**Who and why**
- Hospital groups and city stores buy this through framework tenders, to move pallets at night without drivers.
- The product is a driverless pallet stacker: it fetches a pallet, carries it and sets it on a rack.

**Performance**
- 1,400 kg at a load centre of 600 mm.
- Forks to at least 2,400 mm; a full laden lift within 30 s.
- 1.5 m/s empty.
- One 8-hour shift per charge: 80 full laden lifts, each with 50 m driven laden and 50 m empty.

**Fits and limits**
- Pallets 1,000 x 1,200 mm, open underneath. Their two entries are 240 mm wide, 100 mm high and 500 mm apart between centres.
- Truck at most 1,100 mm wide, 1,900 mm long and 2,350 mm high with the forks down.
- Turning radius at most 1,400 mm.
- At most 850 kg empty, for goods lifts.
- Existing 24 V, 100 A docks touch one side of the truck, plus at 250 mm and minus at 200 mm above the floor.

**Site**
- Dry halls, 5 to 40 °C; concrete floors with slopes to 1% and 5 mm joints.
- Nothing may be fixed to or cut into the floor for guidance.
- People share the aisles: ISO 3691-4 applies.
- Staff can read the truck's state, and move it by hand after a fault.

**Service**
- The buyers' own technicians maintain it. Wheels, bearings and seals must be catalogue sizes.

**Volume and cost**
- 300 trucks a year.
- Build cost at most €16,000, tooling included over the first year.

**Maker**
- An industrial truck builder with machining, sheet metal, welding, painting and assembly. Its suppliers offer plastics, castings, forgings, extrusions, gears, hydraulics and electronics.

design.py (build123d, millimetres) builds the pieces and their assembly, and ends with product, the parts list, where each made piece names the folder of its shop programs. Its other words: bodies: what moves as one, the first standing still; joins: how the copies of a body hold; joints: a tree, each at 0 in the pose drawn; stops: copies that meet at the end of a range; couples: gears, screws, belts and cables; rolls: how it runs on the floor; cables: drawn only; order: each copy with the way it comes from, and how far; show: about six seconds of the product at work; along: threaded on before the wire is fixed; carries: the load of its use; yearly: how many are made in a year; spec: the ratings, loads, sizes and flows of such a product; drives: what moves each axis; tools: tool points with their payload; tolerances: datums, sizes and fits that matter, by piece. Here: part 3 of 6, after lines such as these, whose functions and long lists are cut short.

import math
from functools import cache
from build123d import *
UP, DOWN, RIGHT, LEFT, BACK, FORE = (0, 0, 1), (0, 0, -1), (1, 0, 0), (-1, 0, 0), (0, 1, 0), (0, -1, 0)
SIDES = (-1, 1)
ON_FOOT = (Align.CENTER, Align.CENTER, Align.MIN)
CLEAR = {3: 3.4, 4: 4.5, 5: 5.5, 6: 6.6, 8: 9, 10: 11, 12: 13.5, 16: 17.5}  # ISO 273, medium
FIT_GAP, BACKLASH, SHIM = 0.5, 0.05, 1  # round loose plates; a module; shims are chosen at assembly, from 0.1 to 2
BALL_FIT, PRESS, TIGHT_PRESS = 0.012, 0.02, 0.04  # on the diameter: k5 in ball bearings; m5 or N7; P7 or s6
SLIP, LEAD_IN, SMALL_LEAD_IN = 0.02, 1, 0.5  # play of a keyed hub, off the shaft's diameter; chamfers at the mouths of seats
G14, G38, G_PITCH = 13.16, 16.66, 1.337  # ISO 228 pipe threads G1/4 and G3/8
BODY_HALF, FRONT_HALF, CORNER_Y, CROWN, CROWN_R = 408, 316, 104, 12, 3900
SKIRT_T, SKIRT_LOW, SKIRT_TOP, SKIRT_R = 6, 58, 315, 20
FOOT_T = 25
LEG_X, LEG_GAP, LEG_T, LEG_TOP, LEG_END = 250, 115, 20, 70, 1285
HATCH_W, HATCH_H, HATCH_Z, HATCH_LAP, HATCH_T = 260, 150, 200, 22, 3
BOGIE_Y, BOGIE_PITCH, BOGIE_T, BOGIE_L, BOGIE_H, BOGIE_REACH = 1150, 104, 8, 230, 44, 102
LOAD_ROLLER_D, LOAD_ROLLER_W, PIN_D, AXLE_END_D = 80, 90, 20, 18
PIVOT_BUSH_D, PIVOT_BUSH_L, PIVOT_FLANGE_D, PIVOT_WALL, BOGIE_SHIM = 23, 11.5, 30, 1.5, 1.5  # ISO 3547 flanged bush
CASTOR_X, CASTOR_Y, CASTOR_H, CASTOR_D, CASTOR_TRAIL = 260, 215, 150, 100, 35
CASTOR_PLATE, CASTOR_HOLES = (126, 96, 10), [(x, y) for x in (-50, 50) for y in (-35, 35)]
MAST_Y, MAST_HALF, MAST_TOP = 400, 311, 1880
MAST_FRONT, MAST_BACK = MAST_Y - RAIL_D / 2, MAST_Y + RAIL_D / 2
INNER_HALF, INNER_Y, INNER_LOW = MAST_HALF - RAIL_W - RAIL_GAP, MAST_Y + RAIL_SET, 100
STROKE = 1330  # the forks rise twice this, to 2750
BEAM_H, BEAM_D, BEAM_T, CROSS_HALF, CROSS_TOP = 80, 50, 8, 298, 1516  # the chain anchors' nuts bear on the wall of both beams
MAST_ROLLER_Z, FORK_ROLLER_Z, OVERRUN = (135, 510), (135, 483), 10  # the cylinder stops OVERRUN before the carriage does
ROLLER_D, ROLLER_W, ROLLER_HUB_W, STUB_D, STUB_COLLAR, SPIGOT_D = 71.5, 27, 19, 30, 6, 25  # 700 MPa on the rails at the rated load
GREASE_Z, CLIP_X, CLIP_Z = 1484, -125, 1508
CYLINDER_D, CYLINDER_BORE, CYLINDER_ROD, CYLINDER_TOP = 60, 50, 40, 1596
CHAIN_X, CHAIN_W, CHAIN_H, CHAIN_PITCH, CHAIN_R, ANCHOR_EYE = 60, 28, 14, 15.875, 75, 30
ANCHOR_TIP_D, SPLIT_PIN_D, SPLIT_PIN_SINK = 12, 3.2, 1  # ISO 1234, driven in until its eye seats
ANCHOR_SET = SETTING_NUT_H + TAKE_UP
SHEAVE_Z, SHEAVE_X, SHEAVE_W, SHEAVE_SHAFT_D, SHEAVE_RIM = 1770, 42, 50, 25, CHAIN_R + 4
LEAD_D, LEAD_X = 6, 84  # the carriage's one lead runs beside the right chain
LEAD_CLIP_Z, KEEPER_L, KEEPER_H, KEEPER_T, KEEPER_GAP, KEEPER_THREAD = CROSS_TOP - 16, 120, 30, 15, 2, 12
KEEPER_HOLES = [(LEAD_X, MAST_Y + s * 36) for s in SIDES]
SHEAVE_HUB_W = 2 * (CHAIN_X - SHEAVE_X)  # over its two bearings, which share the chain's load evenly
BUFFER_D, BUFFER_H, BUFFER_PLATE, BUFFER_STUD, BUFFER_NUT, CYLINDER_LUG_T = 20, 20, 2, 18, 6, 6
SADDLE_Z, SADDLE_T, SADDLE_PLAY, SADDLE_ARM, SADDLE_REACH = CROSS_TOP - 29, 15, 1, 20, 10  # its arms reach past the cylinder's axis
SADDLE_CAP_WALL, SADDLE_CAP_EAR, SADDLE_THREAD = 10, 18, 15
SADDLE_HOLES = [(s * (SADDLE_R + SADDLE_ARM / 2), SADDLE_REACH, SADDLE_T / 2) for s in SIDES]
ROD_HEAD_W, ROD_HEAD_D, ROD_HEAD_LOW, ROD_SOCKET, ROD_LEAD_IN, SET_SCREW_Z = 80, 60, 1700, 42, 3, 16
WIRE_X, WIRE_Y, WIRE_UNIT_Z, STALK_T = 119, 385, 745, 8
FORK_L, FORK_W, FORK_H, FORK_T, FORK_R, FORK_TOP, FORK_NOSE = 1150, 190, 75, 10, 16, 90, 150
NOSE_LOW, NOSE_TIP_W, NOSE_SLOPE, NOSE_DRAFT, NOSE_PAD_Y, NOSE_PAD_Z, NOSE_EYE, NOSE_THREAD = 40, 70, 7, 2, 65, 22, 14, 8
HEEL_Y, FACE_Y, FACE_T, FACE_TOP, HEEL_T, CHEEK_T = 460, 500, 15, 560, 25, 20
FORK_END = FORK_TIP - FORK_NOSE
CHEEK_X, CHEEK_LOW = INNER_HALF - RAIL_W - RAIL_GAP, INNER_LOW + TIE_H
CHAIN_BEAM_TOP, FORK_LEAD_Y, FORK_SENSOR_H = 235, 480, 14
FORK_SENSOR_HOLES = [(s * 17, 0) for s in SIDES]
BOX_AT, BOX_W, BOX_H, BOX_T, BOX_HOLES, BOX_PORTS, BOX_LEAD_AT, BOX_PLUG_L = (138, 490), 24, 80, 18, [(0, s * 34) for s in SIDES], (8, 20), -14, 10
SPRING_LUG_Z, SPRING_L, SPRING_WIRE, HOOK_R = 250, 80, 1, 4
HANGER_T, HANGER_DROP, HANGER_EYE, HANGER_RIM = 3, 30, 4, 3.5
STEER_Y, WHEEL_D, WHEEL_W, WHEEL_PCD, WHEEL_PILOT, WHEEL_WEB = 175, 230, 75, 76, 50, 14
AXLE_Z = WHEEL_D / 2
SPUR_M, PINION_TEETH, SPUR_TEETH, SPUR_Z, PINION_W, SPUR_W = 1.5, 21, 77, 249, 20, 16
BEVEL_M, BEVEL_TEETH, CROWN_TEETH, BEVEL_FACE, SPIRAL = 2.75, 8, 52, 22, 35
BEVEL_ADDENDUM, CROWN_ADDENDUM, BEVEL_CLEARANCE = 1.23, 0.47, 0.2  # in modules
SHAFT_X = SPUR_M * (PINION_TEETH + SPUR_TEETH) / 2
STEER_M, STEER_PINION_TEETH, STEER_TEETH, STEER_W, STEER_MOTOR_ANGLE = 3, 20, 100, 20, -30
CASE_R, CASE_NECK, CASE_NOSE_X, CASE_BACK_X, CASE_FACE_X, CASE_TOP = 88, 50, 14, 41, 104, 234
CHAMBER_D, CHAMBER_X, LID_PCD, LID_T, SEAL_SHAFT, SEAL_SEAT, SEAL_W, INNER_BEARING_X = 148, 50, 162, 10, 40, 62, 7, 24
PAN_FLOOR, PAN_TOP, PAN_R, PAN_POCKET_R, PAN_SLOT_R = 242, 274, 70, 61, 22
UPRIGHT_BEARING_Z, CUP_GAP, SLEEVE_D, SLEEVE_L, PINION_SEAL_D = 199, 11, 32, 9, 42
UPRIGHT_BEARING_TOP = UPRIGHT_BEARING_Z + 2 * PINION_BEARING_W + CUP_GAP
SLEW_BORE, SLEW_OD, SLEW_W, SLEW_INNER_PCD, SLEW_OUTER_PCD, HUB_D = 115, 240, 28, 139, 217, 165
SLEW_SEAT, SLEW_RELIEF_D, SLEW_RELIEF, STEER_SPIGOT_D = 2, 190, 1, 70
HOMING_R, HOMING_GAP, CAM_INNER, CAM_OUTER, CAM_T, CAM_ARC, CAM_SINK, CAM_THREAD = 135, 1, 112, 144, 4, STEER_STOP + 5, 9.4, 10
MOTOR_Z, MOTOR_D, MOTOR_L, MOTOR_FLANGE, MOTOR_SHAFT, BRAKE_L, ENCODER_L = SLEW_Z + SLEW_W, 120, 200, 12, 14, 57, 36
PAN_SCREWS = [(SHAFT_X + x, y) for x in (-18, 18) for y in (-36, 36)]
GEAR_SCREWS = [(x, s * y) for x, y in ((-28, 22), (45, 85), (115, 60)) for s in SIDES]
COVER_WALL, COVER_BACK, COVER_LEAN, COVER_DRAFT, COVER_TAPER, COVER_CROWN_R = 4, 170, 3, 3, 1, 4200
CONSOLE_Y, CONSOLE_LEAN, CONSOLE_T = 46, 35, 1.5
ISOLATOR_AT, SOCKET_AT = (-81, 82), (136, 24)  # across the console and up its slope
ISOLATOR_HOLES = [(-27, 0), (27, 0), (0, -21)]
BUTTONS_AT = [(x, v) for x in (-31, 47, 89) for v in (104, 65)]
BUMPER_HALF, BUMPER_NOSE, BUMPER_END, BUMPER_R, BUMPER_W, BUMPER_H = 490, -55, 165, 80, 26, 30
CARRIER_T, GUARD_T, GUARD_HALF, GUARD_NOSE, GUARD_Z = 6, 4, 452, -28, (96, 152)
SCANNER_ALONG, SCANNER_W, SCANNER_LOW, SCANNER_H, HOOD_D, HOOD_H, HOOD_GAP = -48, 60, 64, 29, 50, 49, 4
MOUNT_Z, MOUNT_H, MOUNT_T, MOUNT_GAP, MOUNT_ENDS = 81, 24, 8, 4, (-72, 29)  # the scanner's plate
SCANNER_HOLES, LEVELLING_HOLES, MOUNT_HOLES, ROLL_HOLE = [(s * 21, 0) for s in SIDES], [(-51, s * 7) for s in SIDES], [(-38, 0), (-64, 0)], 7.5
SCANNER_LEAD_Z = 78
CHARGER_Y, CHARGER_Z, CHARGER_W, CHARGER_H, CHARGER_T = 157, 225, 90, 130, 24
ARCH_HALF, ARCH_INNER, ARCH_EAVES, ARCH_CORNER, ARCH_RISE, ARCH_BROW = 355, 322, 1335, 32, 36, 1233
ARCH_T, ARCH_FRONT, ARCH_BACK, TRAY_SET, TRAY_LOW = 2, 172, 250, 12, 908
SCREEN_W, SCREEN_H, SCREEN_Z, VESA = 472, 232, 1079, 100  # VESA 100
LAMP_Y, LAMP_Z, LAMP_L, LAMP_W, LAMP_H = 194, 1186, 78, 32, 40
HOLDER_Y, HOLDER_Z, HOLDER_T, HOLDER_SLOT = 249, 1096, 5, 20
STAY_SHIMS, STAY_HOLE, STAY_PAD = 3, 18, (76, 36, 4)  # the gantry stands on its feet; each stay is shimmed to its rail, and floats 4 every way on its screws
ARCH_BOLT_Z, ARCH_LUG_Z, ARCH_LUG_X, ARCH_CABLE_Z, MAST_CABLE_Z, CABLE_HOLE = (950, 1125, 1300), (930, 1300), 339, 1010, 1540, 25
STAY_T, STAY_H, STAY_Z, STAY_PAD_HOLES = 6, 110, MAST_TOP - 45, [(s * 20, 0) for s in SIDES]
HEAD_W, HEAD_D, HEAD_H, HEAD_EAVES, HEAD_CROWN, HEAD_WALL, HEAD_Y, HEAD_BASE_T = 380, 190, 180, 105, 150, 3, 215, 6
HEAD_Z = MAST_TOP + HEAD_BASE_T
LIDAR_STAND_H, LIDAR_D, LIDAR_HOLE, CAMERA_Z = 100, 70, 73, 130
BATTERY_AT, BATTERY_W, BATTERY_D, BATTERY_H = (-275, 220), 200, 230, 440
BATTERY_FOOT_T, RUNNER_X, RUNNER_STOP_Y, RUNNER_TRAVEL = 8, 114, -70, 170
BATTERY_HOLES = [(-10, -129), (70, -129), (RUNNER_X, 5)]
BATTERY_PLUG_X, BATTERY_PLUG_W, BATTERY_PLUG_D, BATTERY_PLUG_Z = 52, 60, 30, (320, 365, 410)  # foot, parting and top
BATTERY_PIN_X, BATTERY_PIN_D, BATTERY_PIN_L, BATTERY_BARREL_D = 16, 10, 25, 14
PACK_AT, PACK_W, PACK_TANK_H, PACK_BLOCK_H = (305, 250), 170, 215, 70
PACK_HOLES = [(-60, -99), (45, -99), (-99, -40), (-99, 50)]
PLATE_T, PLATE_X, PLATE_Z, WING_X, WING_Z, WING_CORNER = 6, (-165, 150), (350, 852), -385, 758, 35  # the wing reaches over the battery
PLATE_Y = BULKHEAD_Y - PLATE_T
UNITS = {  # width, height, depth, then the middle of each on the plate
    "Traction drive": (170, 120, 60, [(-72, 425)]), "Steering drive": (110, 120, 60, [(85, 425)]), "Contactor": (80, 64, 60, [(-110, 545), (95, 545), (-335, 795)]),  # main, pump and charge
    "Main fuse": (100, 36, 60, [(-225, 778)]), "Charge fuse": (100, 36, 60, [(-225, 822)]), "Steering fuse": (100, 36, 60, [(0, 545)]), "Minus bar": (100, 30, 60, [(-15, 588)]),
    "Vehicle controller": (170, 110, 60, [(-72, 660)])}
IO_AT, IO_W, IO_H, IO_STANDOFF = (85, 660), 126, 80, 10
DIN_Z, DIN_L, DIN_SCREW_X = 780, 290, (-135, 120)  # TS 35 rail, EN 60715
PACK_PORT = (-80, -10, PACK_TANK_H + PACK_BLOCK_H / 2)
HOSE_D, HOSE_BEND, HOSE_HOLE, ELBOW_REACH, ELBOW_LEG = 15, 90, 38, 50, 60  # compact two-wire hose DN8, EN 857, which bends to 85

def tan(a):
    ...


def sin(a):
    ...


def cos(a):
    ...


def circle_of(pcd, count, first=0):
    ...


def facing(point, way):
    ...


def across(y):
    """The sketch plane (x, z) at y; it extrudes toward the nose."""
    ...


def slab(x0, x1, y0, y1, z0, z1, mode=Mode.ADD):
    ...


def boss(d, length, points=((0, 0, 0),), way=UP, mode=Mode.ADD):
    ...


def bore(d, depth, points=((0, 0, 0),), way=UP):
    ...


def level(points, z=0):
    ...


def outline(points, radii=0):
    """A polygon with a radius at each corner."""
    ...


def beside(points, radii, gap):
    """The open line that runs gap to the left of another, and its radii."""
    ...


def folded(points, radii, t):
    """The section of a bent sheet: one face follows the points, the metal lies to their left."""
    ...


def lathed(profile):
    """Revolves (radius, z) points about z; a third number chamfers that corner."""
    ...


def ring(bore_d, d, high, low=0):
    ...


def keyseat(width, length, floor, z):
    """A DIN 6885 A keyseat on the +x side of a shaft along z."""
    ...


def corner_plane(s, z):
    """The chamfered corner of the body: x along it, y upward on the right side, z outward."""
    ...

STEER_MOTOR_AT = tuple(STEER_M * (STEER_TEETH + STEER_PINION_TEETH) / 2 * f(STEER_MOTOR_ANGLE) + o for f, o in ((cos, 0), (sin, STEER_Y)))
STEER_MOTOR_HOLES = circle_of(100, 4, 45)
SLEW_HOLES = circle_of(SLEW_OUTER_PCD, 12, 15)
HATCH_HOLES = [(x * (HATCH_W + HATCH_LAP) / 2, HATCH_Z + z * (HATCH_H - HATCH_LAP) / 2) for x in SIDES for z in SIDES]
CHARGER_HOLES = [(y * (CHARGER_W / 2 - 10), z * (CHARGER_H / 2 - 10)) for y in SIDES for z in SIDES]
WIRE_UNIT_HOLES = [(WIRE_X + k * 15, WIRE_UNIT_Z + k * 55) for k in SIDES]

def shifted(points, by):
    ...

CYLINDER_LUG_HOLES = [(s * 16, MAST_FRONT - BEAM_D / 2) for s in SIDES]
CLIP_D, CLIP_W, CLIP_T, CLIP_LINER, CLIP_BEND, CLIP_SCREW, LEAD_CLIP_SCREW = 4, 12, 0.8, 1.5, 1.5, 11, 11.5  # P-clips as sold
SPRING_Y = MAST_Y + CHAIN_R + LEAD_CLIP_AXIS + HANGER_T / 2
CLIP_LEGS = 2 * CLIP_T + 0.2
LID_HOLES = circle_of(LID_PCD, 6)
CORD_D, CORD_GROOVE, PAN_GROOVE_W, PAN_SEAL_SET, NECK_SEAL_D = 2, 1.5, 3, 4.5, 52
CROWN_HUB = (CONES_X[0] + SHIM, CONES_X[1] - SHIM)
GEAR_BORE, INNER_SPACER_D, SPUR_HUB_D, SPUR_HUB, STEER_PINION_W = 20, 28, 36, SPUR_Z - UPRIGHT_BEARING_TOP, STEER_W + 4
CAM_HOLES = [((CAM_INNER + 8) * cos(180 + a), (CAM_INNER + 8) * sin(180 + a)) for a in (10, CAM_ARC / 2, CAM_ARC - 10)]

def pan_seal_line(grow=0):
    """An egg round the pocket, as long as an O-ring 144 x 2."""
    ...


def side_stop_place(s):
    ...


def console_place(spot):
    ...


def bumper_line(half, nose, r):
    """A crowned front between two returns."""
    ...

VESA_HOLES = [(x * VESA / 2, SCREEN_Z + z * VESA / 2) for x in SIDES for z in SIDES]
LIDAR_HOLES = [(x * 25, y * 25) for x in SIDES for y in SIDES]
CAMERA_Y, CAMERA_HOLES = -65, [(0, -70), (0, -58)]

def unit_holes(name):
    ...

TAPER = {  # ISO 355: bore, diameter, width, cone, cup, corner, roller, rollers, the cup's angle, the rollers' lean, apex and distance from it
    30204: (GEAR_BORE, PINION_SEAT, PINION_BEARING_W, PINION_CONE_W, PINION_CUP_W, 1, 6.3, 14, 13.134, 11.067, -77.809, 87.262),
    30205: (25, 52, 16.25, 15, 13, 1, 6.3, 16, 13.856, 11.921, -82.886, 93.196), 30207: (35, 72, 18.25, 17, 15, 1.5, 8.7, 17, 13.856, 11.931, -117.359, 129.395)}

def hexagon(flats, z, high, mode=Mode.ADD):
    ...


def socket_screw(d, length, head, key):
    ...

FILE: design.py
def taper_cone(name):
    """With its cage and rollers."""
    bore_d, d, width, cone_w, _, corner, roller, count, angle, lean, apex, reach = TAPER[name]
    half, long, low, high = angle - lean, 0.68 * cone_w, width - 0.87 * cone_w, width - 0.19 * cone_w
    r_low, r_high = [(z - apex) * tan(lean - half) + 0.05 for z in (low, high)]
    cage, flare = (bore_d + d) / 4 + 0.2 * roller, 0.41 * cone_w * tan(lean)
    with BuildPart() as cone:
        with Locations((0, 0, (low + high) / 2)):
            Cone(cage - flare, cage + flare, 0.82 * cone_w)
            Cone(cage - flare - 0.12 * roller, cage + flare - 0.12 * roller, 0.82 * cone_w, mode=Mode.SUBTRACT)
        with Locations(*[Rot(0, 0, 360 * k / count) * Pos(0, 0, apex) * Rot(0, lean, 0) * Pos(0, 0, reach) for k in range(count)]):
            Cone((reach - long / 2) * tan(half), (reach + long / 2) * tan(half), long)
        add(lathed([(bore_d / 2, width - cone_w), (r_low + 0.12 * roller, width - cone_w), (r_low + 0.12 * roller, low), (r_low, low), (r_high, high), (r_high + 0.35 * roller, high), (r_high + 0.35 * roller, width), (bore_d / 2, width)]))
        fillet(cone.edges().filter_by(GeomType.CIRCLE).group_by(Axis.Z)[-1].sort_by(SortBy.RADIUS)[0], corner)
    return cone.part


def shaft_seal(shaft, seat):
    """DIN 3760 A; the oil is toward +z."""
    r, w = shaft / 2, SEAL_W
    case = [(0.93, 0), (1, 0.1), (1, 0.9), (0.93, 1), (0.76, 1), (0.72, 0.95), (0.72, 0.28)]
    lip = [(0.3, 0.28), (0.25, 0.42), (0.3, 0.56), (0.3, 0.76), (0.36, 0.8), (0.36, 0.88), (0.3, 0.95), (0.23, 0.95), (0, 0.72), (0.205, 0.28), (0.22, 0)]
    with BuildPart() as seal:
        add(lathed([(r + a * (seat / 2 - r), b * w) for a, b in case] + [(r + a * w, b * w) for a, b in lip]))
        with Locations((0, 0, 0.66 * w)):
            Torus(r + 0.34 * w, 0.07 * w)  # garter spring
    return seal.part


def make_o_ring():
    with BuildPart() as seal:
        Torus(CHAMBER_D / 2 - 0.8, CORD_D / 2)
    return seal.part


def make_neck_seal():
    with BuildPart() as seal:
        Torus((NECK_SEAL_D - CORD_D) / 2, CORD_D / 2)
    return seal.part


def make_pan_seal():
    way = pan_seal_line().wire()
    with BuildPart() as seal:
        with BuildSketch(Plane(way @ 0, z_dir=way % 0)):
            Circle(CORD_D / 2)
        sweep(path=way)
    return seal.part


def make_fork_bush():
    return lathed([(9.5, 2, 0.4), (15, 2, 0.8), (15, 0), (CABLE_HOLE / 2 + 0.1, 0), (CABLE_HOLE / 2 + 0.1, -FORK_T, 0.5), (9.5, -FORK_T, 1.5)])

def make_bogie_bush():
    r, low = (PIVOT_BUSH_D + TIGHT_PRESS) / 2, PIVOT_WALL - PIVOT_BUSH_L
    return lathed([(PIN_D / 2, low), (r, low, SMALL_LEAD_IN), (r, 0), (PIVOT_FLANGE_D / 2, 0), (PIVOT_FLANGE_D / 2, PIVOT_WALL), (PIN_D / 2, PIVOT_WALL, LEAD_IN)])


def grommet(hole, bore_d, t):
    """A flange before the panel, which lies between z = 0 and -t, and a tapered lip behind it."""
    r, rim = bore_d / 2, hole / 2 + 2.5
    return lathed([(r, 2, 0.4), (rim, 2, 0.8), (rim, 0), (hole / 2, 0), (hole / 2, -t), (hole / 2 + 0.8, -t), (hole / 2 + 0.8, -t - 1), (hole / 2 - 0.5, -t - 3), (r, -t - 3, 0.4)])


def make_oil_plug():
    return socket_screw(10, 8, [(5, 0), (7, 0), (7, 3)], 5)


def make_breather():
    with BuildPart() as breather:
        add(studded(12, 13, 10, 8))
        hexagon(14, 0, 5)
        bore(4, 16, [(0, 0, -8)])  # it ends at the valve
    return breather.part


def make_grease_nipple():  # DIN 71412 A
    thread_l, body, top = 5.5, 3, 10.5
    with BuildPart() as nipple:
        add(lathed([(0, -thread_l), (3, -thread_l, 0.6), (3, body), (2.45, 4.4), (2.45, 5.8), (3.25, 6.8), (3.25, 7.9), (1.6, top), (0, top)]))
        with BuildSketch():
            RegularPolygon(3.5, 6, major_radius=False, rotation=30)
        extrude(amount=body)
        bore(2.5, thread_l + body, [(0, 0, -thread_l)])
        bore(2, 0.5, [(0, 0, top)], DOWN)
        with Locations((0, 0, top - 0.9)):
            Sphere(0.9)  # the ball that closes it
    return nipple.part


def make_standoff():
    with BuildPart() as standoff:
        hexagon(5.5, 0, IO_STANDOFF)
        boss(3, 5, way=DOWN)
        bore(3, 7, [(0, 0, IO_STANDOFF)], DOWN)
    return standoff.part


# ---------------------------------------------------------------- bought units: running gear

def make_load_roller():
    half, seat = LOAD_ROLLER_W / 2, (47 - BALL_FIT) / 2
    return lathed([(seat, -half), (LOAD_ROLLER_D / 2, -half, 2), (LOAD_ROLLER_D / 2, half, 2), (seat, half), (seat, half - 14), (20, half - 14), (20, 14 - half), (seat, 14 - half)])


def make_wheel_centre():
    half = WHEEL_W / 2
    with BuildPart() as centre:
        add(lathed([(WHEEL_PILOT / 2, -WHEEL_WEB), (84, -WHEEL_WEB), (88, -half), (96, -half), (96, half), (88, half), (84, 0), (WHEEL_PILOT / 2, 0)]))
        bore(CLEAR[10], WHEEL_WEB, level(circle_of(WHEEL_PCD, 5)), DOWN)
    return centre.part


def make_wheel_tyre():
    return lathed([(96, -WHEEL_W / 2), (AXLE_Z, -WHEEL_W / 2, 4), (AXLE_Z, WHEEL_W / 2, 4), (96, WHEEL_W / 2)])


CASTOR_AXLE = (0, CASTOR_TRAIL, CASTOR_D / 2 - CASTOR_H)


def make_castor_plate():
    with BuildPart() as plate:
        with BuildSketch():
            RectangleRounded(*CASTOR_PLATE)
            with Locations(*CASTOR_HOLES):
                Circle(CLEAR[8] / 2, mode=Mode.SUBTRACT)
        extrude(amount=-6)
        boss(80, 16, way=DOWN)  # ball race
        boss(20, 26, way=DOWN)  # king pin
        boss(30, 4, [(0, 0, -24.1)], DOWN)
    return plate.part


def make_castor_fork():
    _, y, z = CASTOR_AXLE
    with BuildPart() as fork:
        with BuildSketch(Plane.YZ):
            add(outline([(-62, -20), (30, -20), (y + 16, z - 14), (y - 16, z - 14), (-62, z + 14)], [0, 0, 12, 12, 8]))
        extrude(amount=29, both=True)
        slab(-23, 23, -70, 70, -24, z - 20, Mode.SUBTRACT)
        boss(80, 8, [(0, 0, -16.05)], DOWN)
        bore(20.1, 26, way=DOWN)
        add(lathed([(0, 0)] + [(13 + 3 * (k % 2), -4 * k) for k in range(14)] + [(0, -52)]).moved(Location((0, -44, -24))))
        slab(-23, 23, -62, -26, -76, -82)
        boss(15, 70, [(-35, y, z)], RIGHT)
    return fork.part


def make_castor_wheel():
    return lathed([(7.55, -22.9), (14, -22.9), (14, -20), (CASTOR_D / 2, -20, 3), (CASTOR_D / 2, 20, 3), (14, 20), (14, 22.9), (7.55, 22.9)])


def make_slewing_outer():
    with BuildPart() as outer:
        add(lathed([(89.05, 0), (SLEW_OD / 2 - 0.02, 0, 0.5), (SLEW_OD / 2 - 0.02, SLEW_W, 1), (89.05, SLEW_W), (89.05, 22), (97.05, 14), (89.05, 6)]))
        with Locations((0, 0, SLEW_W)), PolarLocations(SLEW_OUTER_PCD / 2, 12, 15):
            CounterBoreHole(CLEAR[8] / 2, 7, 8.6)
    return outer.part


def make_slewing_inner():
    with BuildPart() as inner:
        add(lathed([(SLEW_BORE / 2, 0), (89, 0), (89, 6), (97, 14), (89, 22), (89, SLEW_W), (SLEW_BORE / 2, SLEW_W)]))
        bore(CLEAR[8], SLEW_W, level(circle_of(SLEW_INNER_PCD, 6)))
    return inner.part


BEVEL_REACH = BEVEL_M * math.hypot(BEVEL_TEETH, CROWN_TEETH) / 2  # from the apex to the teeth's heel
SPUR_KEY_Z, PINION_KEY_Z, STEER_KEY_Z, STEER_PINION_Z, SPUR_NUT_H = SPUR_Z + 3, SPUR_Z + PINION_W / 2, PAN_TOP + STEER_W / 2, PAN_TOP - 2, 6


def bevel_cone(teeth, mate, height=0):
    """The half angle of the cone that lies height modules over the pitch cone."""
    return math.degrees(math.atan2(teeth, mate) + height * BEVEL_M / BEVEL_REACH)


def root_line(teeth, mate, mate_addendum, apex):
    """Toe and heel of the root cone, as (radius, z)."""
    root = bevel_cone(teeth, mate, -mate_addendum - BEVEL_CLEARANCE)
    return [(reach * sin(root), apex + reach * cos(root)) for reach in (BEVEL_REACH - BEVEL_FACE - 0.5, BEVEL_REACH + 0.5)]


def bevel_tooth(teeth, mate, addendum, mate_addendum, hand):
    """A spiral tooth with 20 degree spherical involute flanks; the apex is the origin, and the tooth's middle lies toward +x."""
    cone, lean = bevel_cone(teeth, mate), math.degrees(math.atan(tan(20) / cos(SPIRAL)))
    base = math.degrees(math.asin(sin(cone) * cos(lean)))
    roll = lambda a: math.degrees(math.acos(min(cos(a) / cos(base), 1)) / sin(base) - math.acos(min(tan(base) / tan(a), 1)))
    thick = math.degrees((math.pi / 2 + (addendum - mate_addendum) * tan(lean) - BACKLASH) / teeth)
    foot, start, tip = [bevel_cone(teeth, mate, h) for h in (-mate_addendum - 3 * BEVEL_CLEARANCE, -0.65 * mate_addendum, addendum)]

    def spot(a, s, reach):
        ray = Vector(sin(a), 0, cos(a)).rotate(Axis.Z, s * (thick + roll(cone) - roll(a))).rotate(Axis.Y, -cone)
        return reach * ray.X / ray.Z, reach * ray.Y / ray.Z

    with BuildPart() as tooth:
        for reach in [BEVEL_REACH - BEVEL_FACE * k / 6 for k in range(7)]:
            twist = hand * math.degrees(tan(SPIRAL) * math.log(reach / (BEVEL_REACH - BEVEL_FACE / 2)) / sin(cone))
            with BuildSketch(Plane(Rot(0, 0, twist) * Rot(0, cone, 0) * Pos(0, 0, reach))):
                with BuildLine():
                    for s in SIDES:
                        Spline(*[spot(start + (tip - start) * k / 5, s, reach) for k in range(6)])
                        Line(spot(foot, s, reach), spot(start, s, reach))
                    for a in (foot, tip):
                        Line(spot(a, -1, reach), spot(a, 1, reach))
                make_face()
        loft()
    return tooth.part


def make_bevel_pinion():
    shoulder, top, seat, hub = UPRIGHT_BEARING_Z - SLEEVE_L, SPUR_Z + SPUR_W, (GEAR_BORE + BALL_FIT) / 2, (GEAR_BORE - SLIP) / 2
    toe, heel = root_line(BEVEL_TEETH, CROWN_TEETH, CROWN_ADDENDUM, AXLE_Z)
    with BuildPart() as pinion:
        add(lathed([(0, toe[1]), toe, heel, (13, shoulder - 1), (13, shoulder), (seat, shoulder), (seat, UPRIGHT_BEARING_TOP), (hub, UPRIGHT_BEARING_TOP), (hub, top - 2),
                    (GEAR_BORE / 2, top - 2), (GEAR_BORE / 2, top + SPUR_NUT_H + 1.5, 0.7), (0, top + SPUR_NUT_H + 1.5)]))
        keyseat(6, 22, 6.5, SPUR_KEY_Z)
        with Locations((0, 0, AXLE_Z)), PolarLocations(0, BEVEL_TEETH, 180 / BEVEL_TEETH):
            add(bevel_tooth(BEVEL_TEETH, CROWN_TEETH, BEVEL_ADDENDUM, CROWN_ADDENDUM, 1))
    return pinion.part


def make_crown_wheel():
    toe, heel = root_line(CROWN_TEETH, BEVEL_TEETH, BEVEL_ADDENDUM, SHAFT_X)
    with BuildPart() as crown:
        add(lathed([(17.5, CROWN_HUB[0], SMALL_LEAD_IN), (27, CROWN_HUB[0]), (27, 87), (toe[0] - 2, 87), toe, heel, (heel[0] - 2, 97), (23, 97), (23, CROWN_HUB[1]), (17.5, CROWN_HUB[1])]))
        slab(0, 20.8, -5, 5, *CROWN_HUB, Mode.SUBTRACT)
        with Locations((0, 0, SHAFT_X)), PolarLocations(0, CROWN_TEETH):
            add(bevel_tooth(CROWN_TEETH, BEVEL_TEETH, CROWN_ADDENDUM, BEVEL_ADDENDUM, -1))
    return crown.part


MOTOR_TOP = MOTOR_Z + MOTOR_FLANGE + MOTOR_L
TERMINAL_BOX_TOP = MOTOR_TOP - 15


def make_traction_motor():  # housing and stator
    flange = MOTOR_Z + MOTOR_FLANGE
    with BuildPart() as motor:
        add(lathed([(10.04, 300), (35, 300, 2), (35, MOTOR_Z - 4), (SLEW_BORE / 2 - 0.02, MOTOR_Z - 4, 1), (SLEW_BORE / 2 - 0.02, MOTOR_Z), (HUB_D / 2, MOTOR_Z), (HUB_D / 2, flange, 1), (MOTOR_D / 2, flange), (MOTOR_D / 2, MOTOR_TOP),
                    (10.04, MOTOR_TOP), (10.04, MOTOR_TOP - 18), (52, MOTOR_TOP - 18), (52, MOTOR_TOP - 40), (36, MOTOR_TOP - 40), (36, flange + 30), (52, flange + 30), (52, flange + 8), (10.04, flange + 8)]))
        slab(-22, 22, -95, -56, TERMINAL_BOX_TOP - 70, TERMINAL_BOX_TOP)
        bore(CLEAR[8], MOTOR_FLANGE, level(circle_of(SLEW_INNER_PCD, 6), MOTOR_Z))
    return motor.part


def make_traction_rotor():
    r, low, high, end = (MOTOR_SHAFT - SLIP) / 2, MOTOR_Z + MOTOR_FLANGE, MOTOR_TOP - 40, MOTOR_TOP + BRAKE_L + 24
    with BuildPart() as rotor:
        add(lathed([(0, SPUR_Z - 4), (r, SPUR_Z - 4, 0.5), (r, SPUR_Z - 1.1), (6.7, SPUR_Z - 1.1), (6.7, SPUR_Z), (r, SPUR_Z), (r, SPUR_Z + PINION_W), (10, SPUR_Z + PINION_W), (10, low + 8.1), (14, low + 8.1), (14, low + 30),
                    (35.4, low + 30), (35.4, high), (14, high), (14, MOTOR_TOP - 18.1), (10, MOTOR_TOP - 18.1), (10, end), (0, end)]))
        keyseat(5, 16, MOTOR_SHAFT / 2 - 3, PINION_KEY_Z)
    return rotor.part


def make_brake_body():  # flange, armature and coil
    with BuildPart() as brake:
        add(ring(35, 124, BRAKE_L))
        bore(125, 9.2, [(0, 0, 9)])
        boss(10, 10, level(circle_of(112, 3, 90), 9))
    return brake.part


def make_brake_disc():
    return lathed([(10, 9.1), (50, 9.1), (50, 18.1), (17, 18.1), (17, 29), (10, 29)])


def make_motor_encoder():
    return lathed([(10.05, 0), (29, 0), (29, ENCODER_L, 2), (0, ENCODER_L), (0, 26), (10.05, 26)])


STEER_MOTOR_H = 250


def make_steering_motor():  # planetary reducer, motor and encoder
    spigot = STEER_SPIGOT_D / 2 - 0.02
    with BuildPart() as motor:
        with BuildSketch():
            RectangleRounded(90, 90, 10)
            with Locations(*STEER_MOTOR_HOLES):
                Circle(CLEAR[6] / 2, mode=Mode.SUBTRACT)
        extrude(amount=10)
        add(lathed([(0, -6), (spigot, -6, 1), (spigot, 10), (41, 10), (41, 95, 2), (37, 95), (37, 105), (40, 105), (40, 215, 2), (31, 215), (31, STEER_MOTOR_H, 3), (0, STEER_MOTOR_H)]))
        bore(26.08, 46, [(0, 0, -6)])
    return motor.part


def make_steering_shaft():
    r, low, high = (GEAR_BORE - SLIP) / 2, STEER_PINION_Z, STEER_PINION_Z + STEER_PINION_W
    with BuildPart() as shaft:
        add(lathed([(0, low - 4), (r, low - 4, 0.5), (r, low - 1.3), (9.5, low - 1.3), (9.5, low), (r, low), (r, high), (13, high), (13, SKIRT_TOP + 39.9), (0, SKIRT_TOP + 39.9)]))
        keyseat(6, 22, 6.5, STEER_KEY_Z)
    return shaft.part


# ---------------------------------------------------------------- bought units: lift

CYLINDER_FOOT = LEG_TOP + FOOT_T
PISTON_LOW, PISTON_L, GLAND_H, PORT_Z = CYLINDER_FOOT + 40, 45, 18, CYLINDER_FOOT + 25
PORT_X, NIPPLE_L, CYLINDER_LUG_Z = CYLINDER_D / 2 + 20, 12, CROSS_TOP + BUFFER_H
ANCHOR_L, ANCHOR_THREAD, ANCHOR_PIN_AT, CHAIN_LINKS = 190, 176, 184, 6
CHAIN_END = ANCHOR_EYE + CHAIN_LINKS * CHAIN_PITCH


def make_cylinder_barrel():
    r, stop, top = CYLINDER_D / 2, PISTON_LOW + PISTON_L + STROKE, CYLINDER_TOP - GLAND_H
    with BuildPart() as barrel:
        add(lathed([(0, CYLINDER_FOOT - 15), (SPIGOT_D / 2, CYLINDER_FOOT - 15, 1), (SPIGOT_D / 2, CYLINDER_FOOT), (r, CYLINDER_FOOT), (r, top), (CYLINDER_ROD / 2 + 0.04, top), (CYLINDER_ROD / 2 + 0.04, stop),
                    (CYLINDER_BORE / 2, stop), (CYLINDER_BORE / 2, PISTON_LOW), (0, PISTON_LOW)]))
        boss(26, PORT_X - NIPPLE_L - r + 5, [(r - 5, 0, PORT_Z)], RIGHT)  # port with its hose-burst valve
        boss(G38, NIPPLE_L, [(PORT_X, 0, PORT_Z)], LEFT)
        bore(9, PORT_X + 4.5, [(-4.5, 0, PORT_Z)], RIGHT)
        bore(9, PISTON_LOW - PORT_Z, [(0, 0, PORT_Z)])
        slab(-28, 28, -92, -26, CYLINDER_LUG_Z, CYLINDER_LUG_Z + CYLINDER_LUG_T)  # the foot takes the load and the saddle the side force; this lug, on rubber, keeps the barrel from turning and rattling
        bore(CLEAR[6], CYLINDER_LUG_T, [(x, y - MAST_Y, CYLINDER_LUG_Z) for x, y in CYLINDER_LUG_HOLES])
    return barrel.part


def make_cylinder_gland():
    return lathed([(CYLINDER_ROD / 2 + 0.04, 0), (CYLINDER_D / 2, 0), (CYLINDER_D / 2, GLAND_H, 2), (CYLINDER_ROD / 2 + 0.04, GLAND_H)])


def make_cylinder_rod():
    r, piston, pin = CYLINDER_ROD / 2, CYLINDER_BORE / 2 - 0.04, SPIGOT_D / 2 - 0.05
    return lathed([(0, PISTON_LOW), (piston, PISTON_LOW), (piston, PISTON_LOW + PISTON_L), (r, PISTON_LOW + PISTON_L), (r, ROD_HEAD_LOW), (pin, ROD_HEAD_LOW), (pin, ROD_HEAD_LOW + 28, 1), (0, ROD_HEAD_LOW + 28)])


def make_hose_elbow():  # its swivel nut goes on a nipple that ends at z = 0, and the hose leaves its ferrule toward +x
    with BuildPart() as elbow:
        with BuildLine(Plane.XZ) as way:
            FilletPolyline((0, 0), (0, ELBOW_REACH), (ELBOW_LEG, ELBOW_REACH), radius=20)
        sweep(Face(Wire.make_circle(6.5)), path=way.wire())
        hexagon(22, 1 - NIPPLE_L, NIPPLE_L + 7)
        boss(21, 32, [(ELBOW_LEG, 0, ELBOW_REACH)], LEFT)
        bore(G38, NIPPLE_L, way=DOWN)
        sweep(Face(Wire.make_circle(4.5)), path=way.wire(), mode=Mode.SUBTRACT)
    return elbow.part


def make_chain_end():
    """The anchor bolt and the links that never reach the sheave; the rest of the chain is drawn with the cables."""
    with BuildPart() as chain:
        boss(16, ANCHOR_THREAD, way=DOWN)
        boss(ANCHOR_TIP_D, ANCHOR_L, way=DOWN)
        bore(SPLIT_PIN_D, ANCHOR_TIP_D, [(ANCHOR_TIP_D / 2, 0, -ANCHOR_PIN_AT)], LEFT)  # for the split pin behind the nuts
        slab(-16, 16, -11, 11, 0, ANCHOR_EYE - 8)
        for k in range(CHAIN_LINKS + 1):
            z = ANCHOR_EYE + k * CHAIN_PITCH
            boss(5, CHAIN_W + 1, [(-CHAIN_W / 2 - 0.5, 0, z)], RIGHT)
            for x in ((-4, 4) if k % 2 else (-12, 0, 12)):
                with BuildSketch(Plane.YZ.offset(x)):
                    with Locations((0, z - CHAIN_PITCH / 2)):
                        SlotCenterToCenter(CHAIN_PITCH, CHAIN_H, rotation=90)
                extrude(amount=1.9, both=True)
    return chain.part


def housed(w, d, h, holes, t=4):
    """A case on the drive plate, with an ear at each hole."""
    with BuildPart() as case:
        Box(w, d, h, align=ON_FOOT)
        fillet(case.edges().filter_by(Axis.Z), 8)
        with BuildSketch():
            with Locations(*holes):
                RectangleRounded(30, 30, 5)
        extrude(amount=t)
        with BuildSketch():
            RectangleRounded(w + 4, d + 4, 10)
        extrude(amount=t)
        bore(CLEAR[8], t, level(holes))
    return case.part


PACK_BLOCK_TOP = PACK_TANK_H + PACK_BLOCK_H
PACK_POLES, GAUGE_PORT, GAUGE_L, GAUGE_THREAD = [(-72, -20, 370), (-72, 20, 400)], (-65, -46, PACK_PORT[2]), 55, 12
BATTERY_PINS = [(BATTERY_PLUG_X + s * BATTERY_PIN_X, -(BATTERY_D + BATTERY_PLUG_D) / 2, BATTERY_PLUG_Z[1]) for s in SIDES]


def make_battery():  # it is drawn out by its handle until the runner meets its stop, clear of the deck and still on the plate, and lifted by its eye
    front, slot = -BATTERY_D / 2, (RUNNER_X, RUNNER_STOP_Y + RUNNER_TRAVEL / 2)
    with BuildPart() as battery:
        add(housed(BATTERY_W, BATTERY_D, BATTERY_H, BATTERY_HOLES, BATTERY_FOOT_T))
        with BuildSketch(), Locations(slot):
            RectangleRounded(30, RUNNER_TRAVEL + 30, 5)
        extrude(amount=BATTERY_FOOT_T)
        with BuildSketch(), Locations(slot):
            SlotCenterToCenter(RUNNER_TRAVEL, CLEAR[8], rotation=90)
        extrude(amount=BATTERY_FOOT_T, mode=Mode.SUBTRACT)
        with BuildSketch(Plane.XY.offset(BATTERY_H / 2)):  # handle
            add(folded([(-70, front), (-70, front - 52), (70, front - 52), (70, front)], [0, 20, 20, 0], 12))
        extrude(amount=8, both=True)
        boss(25, 10, [(0, 0, BATTERY_H)])
        with Locations(facing((0, 0, BATTERY_H + 24), RIGHT)):  # lifting eye
            Torus(17.5, 5)
        slab(BATTERY_PLUG_X - BATTERY_PLUG_W / 2, BATTERY_PLUG_X + BATTERY_PLUG_W / 2, front, front - BATTERY_PLUG_D, *BATTERY_PLUG_Z[:2])  # socket
        bore(BATTERY_PIN_D, BATTERY_PIN_L + 2, BATTERY_PINS, DOWN)
    return battery.part


def make_battery_plug():
    with BuildPart() as plug:
        slab(BATTERY_PLUG_X - BATTERY_PLUG_W / 2, BATTERY_PLUG_X + BATTERY_PLUG_W / 2, -BATTERY_D / 2 - 1, -BATTERY_D / 2 - BATTERY_PLUG_D, *BATTERY_PLUG_Z[1:])
        fillet(plug.edges().filter_by(Axis.Z), 4)
        bore(BATTERY_BARREL_D, BATTERY_PLUG_Z[2] - BATTERY_PLUG_Z[1], BATTERY_PINS)
    return plug.part


def make_plug_pin():  # its barrel is crimped on the core, and the socket's sprung contact grips its tip
    tip, barrel = (BATTERY_PIN_D + PRESS) / 2, BATTERY_PLUG_Z[2] - BATTERY_PLUG_Z[1]
    return lathed([(0, -BATTERY_PIN_L), (tip, -BATTERY_PIN_L, LEAD_IN), (tip, 0), (BATTERY_BARREL_D / 2, 0), (BATTERY_BARREL_D / 2, barrel), (0, barrel)])


def make_power_pack():
    with BuildPart() as pack:
        add(housed(PACK_W, PACK_W, PACK_TANK_H, PACK_HOLES))
        slab(-65, 65, -65, 65, PACK_TANK_H, PACK_BLOCK_TOP)  # valve block over the gear pump
        add(lathed([(0, PACK_BLOCK_TOP), (58, PACK_BLOCK_TOP), (58, PACK_BLOCK_TOP + 165, 8), (0, PACK_BLOCK_TOP + 165)]))
        boss(G38, 15, [PACK_PORT], RIGHT)
        bore(G14, GAUGE_THREAD + 3, [GAUGE_PORT], RIGHT)  # on the cylinder's side of the valves
        boss(36, 45, [(-20, -65, PACK_PORT[2])], FORE)  # lowering valve
        boss(20, 22, [(35, -65, PACK_PORT[2])], FORE)  # relief valve
        boss(14, 55, [(11, -65, PACK_PORT[2])], FORE)  # hand-lowering valve, which springs shut; it is reached with the cover off
        boss(28, 16, [(0, -PACK_W / 2, PACK_TANK_H - 22)], FORE)  # filler and breather
        boss(12, 20, PACK_POLES, RIGHT)
    return pack.part


def make_pressure_sensor():
    with BuildPart() as sensor:
        add(studded(20, GAUGE_L, G14, GAUGE_THREAD))
        hexagon(22, 0, 10)
    return sensor.part


def make_draw_wire_unit():
    with BuildPart() as unit:
        slab(-25, 25, 0, 4, -65, 65)
        slab(-25, 25, 4, 65, -40, 40)
        boss(12, 14, [(0, WIRE_Y - MAST_FRONT, 40)])
        bore(CLEAR[5], 4, [(x - WIRE_X, 0, z - WIRE_UNIT_Z) for x, z in WIRE_UNIT_HOLES], BACK)
    return unit.part


def make_wire_clip():
    return lathed([(0, -22), (4, -22), (6, -8), (6, 0), (3, 0), (3, 12), (0, 12)])


# ---------------------------------------------------------------- bought units: controls, lamps and sensors

BARREL_L, BLOCK_L, ISOLATOR_L, BUSH_L, PLUNGER_L, ISOLATOR_STROKE = 13, 40, 70, 14, 28, 8
SWITCH_HOLES = [(0, -9), (0, 9)]
PALLET_SENSOR_D, PALLET_SENSOR_L, PALLET_SENSOR_THREAD, HOMING_THREAD = 24, 20, FACE_T - 2, SKIRT_TOP - PAN_TOP - STEER_W - CAM_T - HOMING_GAP
PLUG_L = 40


def panel_device(front):
    """A 22 mm operator: its profile before the panel, on a threaded barrel."""
    return lathed([(0, -BARREL_L), (11, -BARREL_L, 0.5)] + front + [(0, front[-1][1])])


def make_isolator_knob():
    with BuildPart() as knob:
        add(lathed([(0, 12), (4, 12), (4, 0), (31, 0, 1), (31, 22), (0, 22)]))
        fillet(knob.edges().group_by(Axis.Z)[-1], 15.5)
    return knob.part


def make_stop_button():
    with BuildPart() as button:
        add(panel_device([(11, 0), (14.5, 0), (14.5, 8, 1), (10, 8), (10, 14), (17, 14, 1), (17, 38)]))
        fillet(button.edges().group_by(Axis.Z)[-1], 3)
    return button.part


def make_bezel():
    return lathed([(11.1, 0), (15, 0), (15, 8, 1), (12.5, 8), (12.5, 2), (11.1, 2)])


def operator(grip=None, high=8):
    with BuildPart() as part:
        add(panel_device([(11, 2), (12.3, 2), (12.3, high, 0.5)]))
        if grip:
            with BuildSketch(Plane.XY.offset(high)):
                SlotOverall(*grip[:2], rotation=grip[2])
            extrude(amount=grip[3])
    return part.part


def make_lit_button():
    return operator()


def make_mode_selector():
    return operator((24, 7, 90, 14))


def make_lever_selector():
    return operator((44, 11, 35, 16), 9)


def make_service_port():
    return operator((30, 24, 90, 22), 9)


def make_key_switch():
    return operator((24, 3, 80, 28))


def make_control_socket():  # with the hand control's plug in it
    return panel_device([(11, 0), (14, 0), (14, 4), (12, 4), (12, 24), (10, 26), (10, PLUG_L, 1)])


def make_contact_block():
    with BuildPart() as block:
        boss(29, 10, way=DOWN)
        slab(-15, 15, -15, 15, -10, -BLOCK_L)
        bore(22, 10, way=DOWN)
    return block.part


def make_lamp_block():  # a contact block with an LED between its contacts
    with BuildPart() as block:
        add(make_contact_block())
        boss(8, 2, [(0, 0, -10)])
    return block.part


def make_isolator_body():
    with BuildPart() as isolator:
        add(lathed([(7.05, -10), (14.5, -10), (14.5, 0), (11, 0), (11, BUSH_L, 0.5), (7.05, BUSH_L)]))
        slab(-31, 31, -25, 25, -10, -ISOLATOR_L)
        boss(8, 10, level(ISOLATOR_HOLES), DOWN)
        bore(4, 9, level(ISOLATOR_HOLES), DOWN)
        bore(14.1, 6, [(0, 0, -10)], DOWN)
        slab(-20.05, 20.05, -8.05, 8.05, -16, -20 - ISOLATOR_STROKE, Mode.SUBTRACT)  # the way of the contact bridge
    return isolator.part


def make_isolator_plunger():
    with BuildPart() as plunger:
        add(lathed([(0, -16), (7, -16), (7, PLUNGER_L), (4, PLUNGER_L), (4, PLUNGER_L + 10, 0.5), (0, PLUNGER_L + 10)]))
        slab(-20, 20, -8, 8, -16, -20)
    return plunger.part


def make_side_lamp():
    with BuildPart() as lamp:
        Box(LAMP_L, LAMP_W, LAMP_H, align=ON_FOOT)
        fillet(lamp.edges().filter_by(lambda e: e.center().Z > 1), 7)
        boss(12, 12, way=DOWN)
    return lamp.part


def make_screen():
    y = ARCH_FRONT + TRAY_SET + ARCH_T
    with BuildPart() as screen:
        slab(-260, 260, y, y + 45, SCREEN_Z - 140, SCREEN_Z + 140)
        slab(-70, 70, y, ARCH_BACK, SCREEN_Z - 70, SCREEN_Z + 70)
        bore(4, 9, [(x, ARCH_BACK, z) for x, z in VESA_HOLES], FORE)
    return screen.part


def make_screen_glass():
    with BuildPart() as glass:
        with BuildSketch():
            RectangleRounded(SCREEN_W - 2, SCREEN_H - 2, 2)
        extrude(amount=ARCH_T)
    return glass.part


HANDLE_X, HANDLE_L = 21, 105


def make_hand_control():
    with BuildPart() as control:
        with BuildSketch(Plane.XZ):
            add(outline([(4, 0), (47, 0), (92, 126), (16, 154), (4, 140)], [0, 0, 10, 8, 8]))
        extrude(amount=32, both=True)
        fillet(control.edges().filter_by(lambda e: abs(e.center().Y) > 31 and e.center().Z > 1), 5)
        for z, w, d in ((0, 26, 34), (-HANDLE_L, 20, 24)):
            with BuildSketch(Plane.XY.offset(z)):
                with Locations((HANDLE_X, 0)):
                    RectangleRounded(w, d, 8)
        loft()
    return control.part


def make_control_stop():
    return lathed([(0, 0), (7, 0), (7, 3), (13, 3), (13, 11, 3), (0, 11)])


def make_bumper_edge():
    line = bumper_line(BUMPER_HALF, BUMPER_NOSE, BUMPER_R)
    with BuildPart() as edge:
        extrude(folded(*line, BUMPER_W), amount=BUMPER_H / 2, both=True)
        fillet(edge.edges().filter_by(lambda e: abs(e.center().Z) > 1 and e.center().Y < BUMPER_END - 1), 10)
        extrude(outline(*beside(*line, BUMPER_W - 10)), amount=CARRIER_T / 2, both=True, mode=Mode.SUBTRACT)
    return edge.part


SCANNER_THREADS = [(-SCANNER_W / 2, y, MOUNT_Z - SCANNER_LOW) for y, _ in SCANNER_HOLES]


def make_scanner_base():
    socket = [(SCANNER_W / 2, 12, SCANNER_H / 2)]
    with BuildPart() as base:
        with BuildSketch():
            add(outline([(x * SCANNER_W / 2, y * SCANNER_W / 2) for x, y in ((-1, -1), (1, -1), (1, 1), (-1, 1))], [3, 10, 10, 3]))
        extrude(amount=SCANNER_H)
        boss(15, 3, socket, RIGHT)  # rim of the service socket
        bore(9, 3, socket, RIGHT)
        bore(4, 10, SCANNER_THREADS, RIGHT)
    return base.part


def make_scanner_hood():
    return lathed([(0, 0), (24, 0), (24, 8), (22, 8), (HOOD_D / 2, 44), (HOOD_D / 2, HOOD_H, 2), (0, HOOD_H)])


def make_charging_block():
    with BuildPart() as block:
        Box(CHARGER_W, CHARGER_H, CHARGER_T, align=ON_FOOT)
        chamfer(block.edges().group_by(Axis.Z)[-1], 3)
        with Locations(*level(CHARGER_HOLES, CHARGER_T)):
            CounterBoreHole(CLEAR[6] / 2, 5.5, 10)
        with Locations((0, 0, CHARGER_T)), GridLocations(0, 50, 1, 2):
            add(make_charging_plate().moved(Location((0, 0, -3))), mode=Mode.SUBTRACT)
        boss(27, SKIRT_T + 2, way=DOWN)  # it sleeves the leads through the skirt
    return block.part


def sensor_box(w, d, h, holes, way=UP):
    with BuildPart() as box:
        Box(w, d, h, align=ON_FOOT)
        fillet(box.edges().filter_by(Axis.Z), 3)
        bore(4, 10, level(holes), way)
    return box.part


def make_charging_plate():
    with BuildPart() as plate:
        Box(74, 30, 4, align=ON_FOOT)
        slab(-39, 39, -17, 17, -2, 0)  # its foot is moulded into the block
    return plate.part


def make_height_switch():
    return sensor_box(36, 40, 30, SWITCH_HOLES)


def make_lidar():
    return sensor_box(80, 80, 72, LIDAR_HOLES)


def make_lidar_hood():
    return lathed([(0, 0), (LIDAR_D / 2, 0), (LIDAR_D / 2, 52, 5), (0, 52)])


def make_camera():
    return sensor_box(30, 44, 68, shifted(CAMERA_HOLES, (0, -CAMERA_Y)))


def make_fork_sensor():
    with BuildPart() as sensor:
        slab(-23, 23, -10, 22, 0, -FORK_SENSOR_H)
        bore(CLEAR[4], FORK_SENSOR_H, level(FORK_SENSOR_HOLES), DOWN)
    return sensor.part


def make_sensor_box():  # with the plugs of four sensors in its sides and the lead's in its face
    with BuildPart() as box:
        Box(BOX_W, BOX_H, BOX_T, align=ON_FOOT)
        fillet(box.edges().filter_by(Axis.Z), 4)
        boss(10, BOX_W + 2 * BOX_PLUG_L, [(-BOX_W / 2 - BOX_PLUG_L, y, BOX_T / 2) for y in BOX_PORTS], RIGHT)
        boss(14, BOX_PLUG_L, [(0, BOX_LEAD_AT, BOX_T)])
        bore(CLEAR[4], BOX_T, level(BOX_HOLES))
    return box.part


def studded(d, high, stud, stud_l):
    return lathed([(0, -stud_l), (stud / 2, -stud_l), (stud / 2, 0), (d / 2, 0), (d / 2, high, 2), (0, high)])


def make_antenna():
    return studded(14, 80, 6, HEAD_BASE_T)


def make_horn():
    return studded(66, 36, 8, 12)


def make_homing_switch():
    return studded(17, 35, 12, HOMING_THREAD)


def make_pallet_sensor():  # its face lies sunk in the carriage's
    return studded(PALLET_SENSOR_D, PALLET_SENSOR_L, 18, PALLET_SENSOR_THREAD)


def make_fan():
    with BuildPart() as fan:
        with BuildSketch():
            RectangleRounded(60, 60, 4)
            Circle(28, mode=Mode.SUBTRACT)
            Circle(13)
            with PolarLocations(20, 7):
                Rectangle(20, 5, rotation=20)
            with GridLocations(50, 50, 2, 2):
                Circle(CLEAR[4] / 2, mode=Mode.SUBTRACT)
        extrude(amount=25)
    return fan.part


def make_fan_guard():
    with BuildPart() as grille:
        with BuildSketch():
            RectangleRounded(60, 60, 4)
            for r in (28, 20, 12):
                Circle(r, mode=Mode.SUBTRACT)
                Circle(r - 6)
                Circle(r - 8, mode=Mode.SUBTRACT)
            with PolarLocations(17, 4):
                Rectangle(25, 2)
            with GridLocations(50, 50, 2, 2):
                Circle(CLEAR[4] / 2, mode=Mode.SUBTRACT)
        extrude(amount=2)
    return grille.part

STUDS = {"Traction drive": [(x, 42) for x in (-50, 10, 30, 47, 64)], "Steering drive": [(-25, 42), (25, 42)], "Contactor": [(-16, 0), (16, 0)], "Minus bar": [(x, 0) for x in (-24, 0, 24)],
         **{f"{name} fuse": [(-24, 0), (24, 0)] for name in ("Main", "Charge", "Steering")}, "Vehicle controller": []}
STUD_H, MODULE_H, MODULE_D = 18, 90, 66


@cache
def control_unit(name):
    w, h, deep, _ = UNITS[name]
    with BuildPart() as unit:
        Box(w - 26, h, deep, align=ON_FOOT)
        chamfer(unit.edges().group_by(Axis.Z)[-1], 2)
        Box(w, h, 5, align=ON_FOOT)
        bore(CLEAR[4], 5, level(unit_holes(name)))
        if STUDS[name]:
            boss(12, STUD_H, level(STUDS[name], deep))
    return unit.part


def make_din_rail():
    with BuildPart() as rail:
        with BuildSketch(Plane.YZ):
            add(folded([(-17.5, 6.5), (-13.5, 6.5), (-13.5, 0), (13.5, 0), (13.5, 6.5), (17.5, 6.5)], [0] * 6, 1))
        extrude(amount=DIN_L / 2, both=True)
        bore(CLEAR[4], 1, [(x - sum(PLATE_X) / 2, 0, 0) for x in DIN_SCREW_X])
    return rail.part


@cache
def rail_module(width):
    with BuildPart() as module:
        slab(-width / 2, width / 2, -MODULE_H / 2, MODULE_H / 2, 4, MODULE_D)
        chamfer(module.edges().group_by(Axis.Z)[-1].filter_by(Axis.X), 6)
        slab(-width, width, -17.5, 17.5, 6.5, 7.5, Mode.SUBTRACT)
        slab(-width, width, -16.5, 16.5, 0, 7.5, Mode.SUBTRACT)  # the clip behind the rail's lips
    return module.part


# ---------------------------------------------------------------- places

def heads(points, way):
    """Places of screws whose heads face that way."""
    return [facing(p, way) for p in points]


def upright(points, y):
    return [(x, y, z) for x, z in points]


def turned_round(s):
    return Rot(0, 0, 90 - 90 * s)


ALONG_X = Rot(0, 90, 0)
STEER = Pos(0, STEER_Y, 0)
AXLE = STEER * Pos(0, 0, AXLE_Z) * ALONG_X
LID = AXLE * Pos(0, 0, CASE_FACE_X + SHIM) * Rot(0, 0, 90)
LID_BEARING = LID * facing((0, 0, 16.25 - SHIM), DOWN)
UPRIGHT = STEER * Pos(SHAFT_X, 0, 0)
STEER_RATIO, SPUR_RATIO, BEVEL_RATIO = STEER_TEETH / STEER_PINION_TEETH, SPUR_TEETH / PINION_TEETH, CROWN_TEETH / BEVEL_TEETH
STEER_PINION = Pos(*STEER_MOTOR_AT) * Rot(0, 0, STEER_MOTOR_ANGLE + 180 + 180 / STEER_PINION_TEETH - (abs(STEER_MOTOR_ANGLE) % (360 / STEER_TEETH)) * STEER_RATIO)
CASTORS = [Pos(s * CASTOR_X, CASTOR_Y, CASTOR_H) for s in SIDES]
BOGIES = [Pos(s * LEG_X, BOGIE_Y, LOAD_ROLLER_D / 2) for s in SIDES]
LOAD_ROLLERS = [bogie * Pos(0, k * BOGIE_PITCH / 2, 0) * ALONG_X for bogie in BOGIES for k in SIDES]
ROLLER_ENDS = [roller * Rot(90 - 90 * k, 0, 0) * Pos(0, 0, LOAD_ROLLER_W / 2) for roller in LOAD_ROLLERS for k in SIDES]
STUBS = [facing((s * x, y, z), (s, 0, 0)) for x, y, heights in ((INNER_HALF, MAST_Y, MAST_ROLLER_Z), (CHEEK_X, INNER_Y, FORK_ROLLER_Z)) for s in SIDES for z in heights]
PADS = [stub * Pos(0, 0, STUB_COLLAR + ROLLER_HUB_W) for stub in STUBS]
NOSES = [Pos(s * LEG_X, FORK_END, NOSE_LOW) for s in SIDES]
FORK_SENSORS = [nose * Pos(0, NOSE_PAD_Y, NOSE_PAD_Z) for nose in NOSES]
BUFFERS = [Pos(*p, CROSS_TOP) for p in CYLINDER_LUG_HOLES]
SADDLE = Pos(0, MAST_Y, SADDLE_Z)
BATTERY, PACK = Pos(*BATTERY_AT, SKIRT_TOP), Pos(*PACK_AT, SKIRT_TOP)
ELBOWS = [PACK * Location(Plane(PACK_PORT, BACK, LEFT)), Location(Plane((PORT_X, MAST_Y, PORT_Z), UP, RIGHT))]
GAUGE = PACK * facing(GAUGE_PORT, LEFT)
CLIP = Location(Plane((CLIP_X, MAST_FRONT - BEAM_D, CLIP_Z), DOWN, FORE))
GREASE_HOLES = [facing((s * MAST_HALF, MAST_Y, GREASE_Z), (s, 0, 0)) for s in SIDES]
SHEAVES = [facing((s * SHEAVE_X, MAST_Y, SHEAVE_Z), (s, 0, 0)) for s in SIDES]
SHEAVE_BEARINGS = [sheave * Pos(0, 0, z) for sheave in SHEAVES for z in (0, SHEAVE_HUB_W - 17)]
ANCHORS = [Pos(s * CHAIN_X, MAST_Y + k * CHAIN_R, z) for k, z in ((-1, CROSS_TOP), (1, CHAIN_BEAM_TOP)) for s in SIDES]
CHAIN_ENDS = ANCHORS[:2] + [anchor * Pos(0, 0, ANCHOR_SET) for anchor in ANCHORS[2:]]
SPRING_LUG = Pos(LEAD_X, SPRING_Y, SPRING_LUG_Z)
HOOK_SEAT = HANGER_EYE / 2 + math.sqrt(HOOK_R ** 2 - (HANGER_T / 2) ** 2)  # from the middle of an eye to the middle of the hook in it
LEAD_SPRING = SPRING_LUG * Pos(0, 0, HOOK_SEAT)
HANGER = LEAD_SPRING * Pos(0, 0, SPRING_L + HOOK_SEAT + HANGER_DROP) * Location(across(-HANGER_T / 2))
LEAD_CLIPS = [HANGER, Location(Plane((LEAD_X, MAST_FRONT, LEAD_CLIP_Z), RIGHT, BACK))]
CLIP_SEATS = [CLIP * Pos(CLIP_SCREW, 0, CLIP_LEGS)] + [clip * Pos(LEAD_CLIP_SCREW, 0, CLIP_LEGS) for clip in LEAD_CLIPS]
SENSOR_BOX = Location(across(FACE_Y)) * Pos(*BOX_AT)
STAY_SEATS = [Location(Plane((s * MAST_HALF, MAST_Y, STAY_Z), (0, -s, 0), (s, 0, 0))) for s in SIDES]
STAY_PLATES = [seat * Pos(0, 0, STAY_SHIMS * SHIM + STAY_T) for seat in STAY_SEATS]
HEAD = Pos(0, HEAD_Y, HEAD_Z)
PLATE = Location(across(PLATE_Y))
CHARGER = Location(Plane((-BODY_HALF, CHARGER_Y, CHARGER_Z), FORE, LEFT))
LAMPS = [Location(Plane((s * ARCH_HALF, LAMP_Y, LAMP_Z), UP, (s, 0, 0))) for s in SIDES]
HOLDER = Pos(ARCH_HALF, HOLDER_Y, HOLDER_Z)
BUTTONS = [console_place(spot) for spot in BUTTONS_AT]
BEHIND_CONSOLE = Pos(0, 0, -CONSOLE_T - COVER_WALL)
BLOCKS = [place * BEHIND_CONSOLE for place in BUTTONS + [console_place(SOCKET_AT)]] + [side_stop_place(s) * Pos(0, 0, -COVER_WALL) for s in SIDES]
ISOLATOR = console_place(ISOLATOR_AT) * BEHIND_CONSOLE
STALK_Y = MAST_FRONT - BEAM_D - STALK_T
UPRIGHT_BEARINGS = [UPRIGHT * facing((0, 0, (UPRIGHT_BEARING_Z + UPRIGHT_BEARING_TOP + s * CUP_GAP) / 2), (0, 0, s)) for s in SIDES]
SCANNER_LEADS = [Location(corner_plane(s, SCANNER_LEAD_Z)) * Pos(SCANNER_ALONG, 0) for s in SIDES]
MOUNTS = [Location(corner_plane(s, MOUNT_Z)) * Pos(SCANNER_ALONG, 0, MOUNT_GAP + MOUNT_T) for s in SIDES]

SCREWS = {  # standard, diameter, length, places; those in metal are set with medium-strength thread locker
    "Castor screw": ("ISO4762", 8, 30, [c * facing((x, y, -6), DOWN) for c in CASTORS for x, y in CASTOR_HOLES]),
    "Slewing screw": ("ISO4762", 8, 30, heads(level(shifted(SLEW_HOLES, (0, STEER_Y)), MOTOR_Z - 8.6), UP)),
    "Lid screw": ("ISO4762", 6, 20, [LID * Pos(x, y, LID_T) for x, y in LID_HOLES]),
    "Pan screw": ("ISO7380", 10, 25, [STEER * Pos(x, y, PAN_FLOOR) for x, y in PAN_SCREWS]),
    "Gear screw": ("ISO7380", 8, 35, [STEER * Pos(x, y, PAN_TOP + STEER_W) for x, y in GEAR_SCREWS]),
    "Wheel screw": ("ISO4762", 10, 25, [AXLE * facing((x, y, -WHEEL_WEB), DOWN) for x, y in circle_of(WHEEL_PCD, 5)]),
    "Motor screw": ("ISO4762", 8, 55, [STEER * Pos(x, y, MOTOR_Z + MOTOR_FLANGE) for x, y in circle_of(SLEW_INNER_PCD, 6)]),
    "Steering motor screw": ("ISO4762", 6, 20, heads(level(shifted(STEER_MOTOR_HOLES, STEER_MOTOR_AT), SKIRT_TOP + 10), UP)),
    "Cylinder screw": ("ISO7380", 6, 10, heads(level(CYLINDER_LUG_HOLES, CYLINDER_LUG_Z + CYLINDER_LUG_T), UP)),
    "Saddle screw": ("ISO4762", 6, 30, [SADDLE * Pos(0, SADDLE_CAP_EAR) * place for place in heads(SADDLE_HOLES, BACK)]),
    "Cam screw": ("ISO10642", 4, 12, [STEER * Pos(x, y, PAN_TOP + STEER_W + CAM_T - 0.22) for x, y in CAM_HOLES]),
    "Hatch screw": ("ISO7380", 6, 10, heads(upright(HATCH_HOLES, MAST_FRONT + HATCH_T), BACK)),
    "Clip screw": ("ISO4762", 5, 10, [seat * Pos(0, 0, 1) for seat in CLIP_SEATS]),
    "Keeper screw": ("ISO4762", 6, 30, heads(level(KEEPER_HOLES, MAST_TOP), UP)),
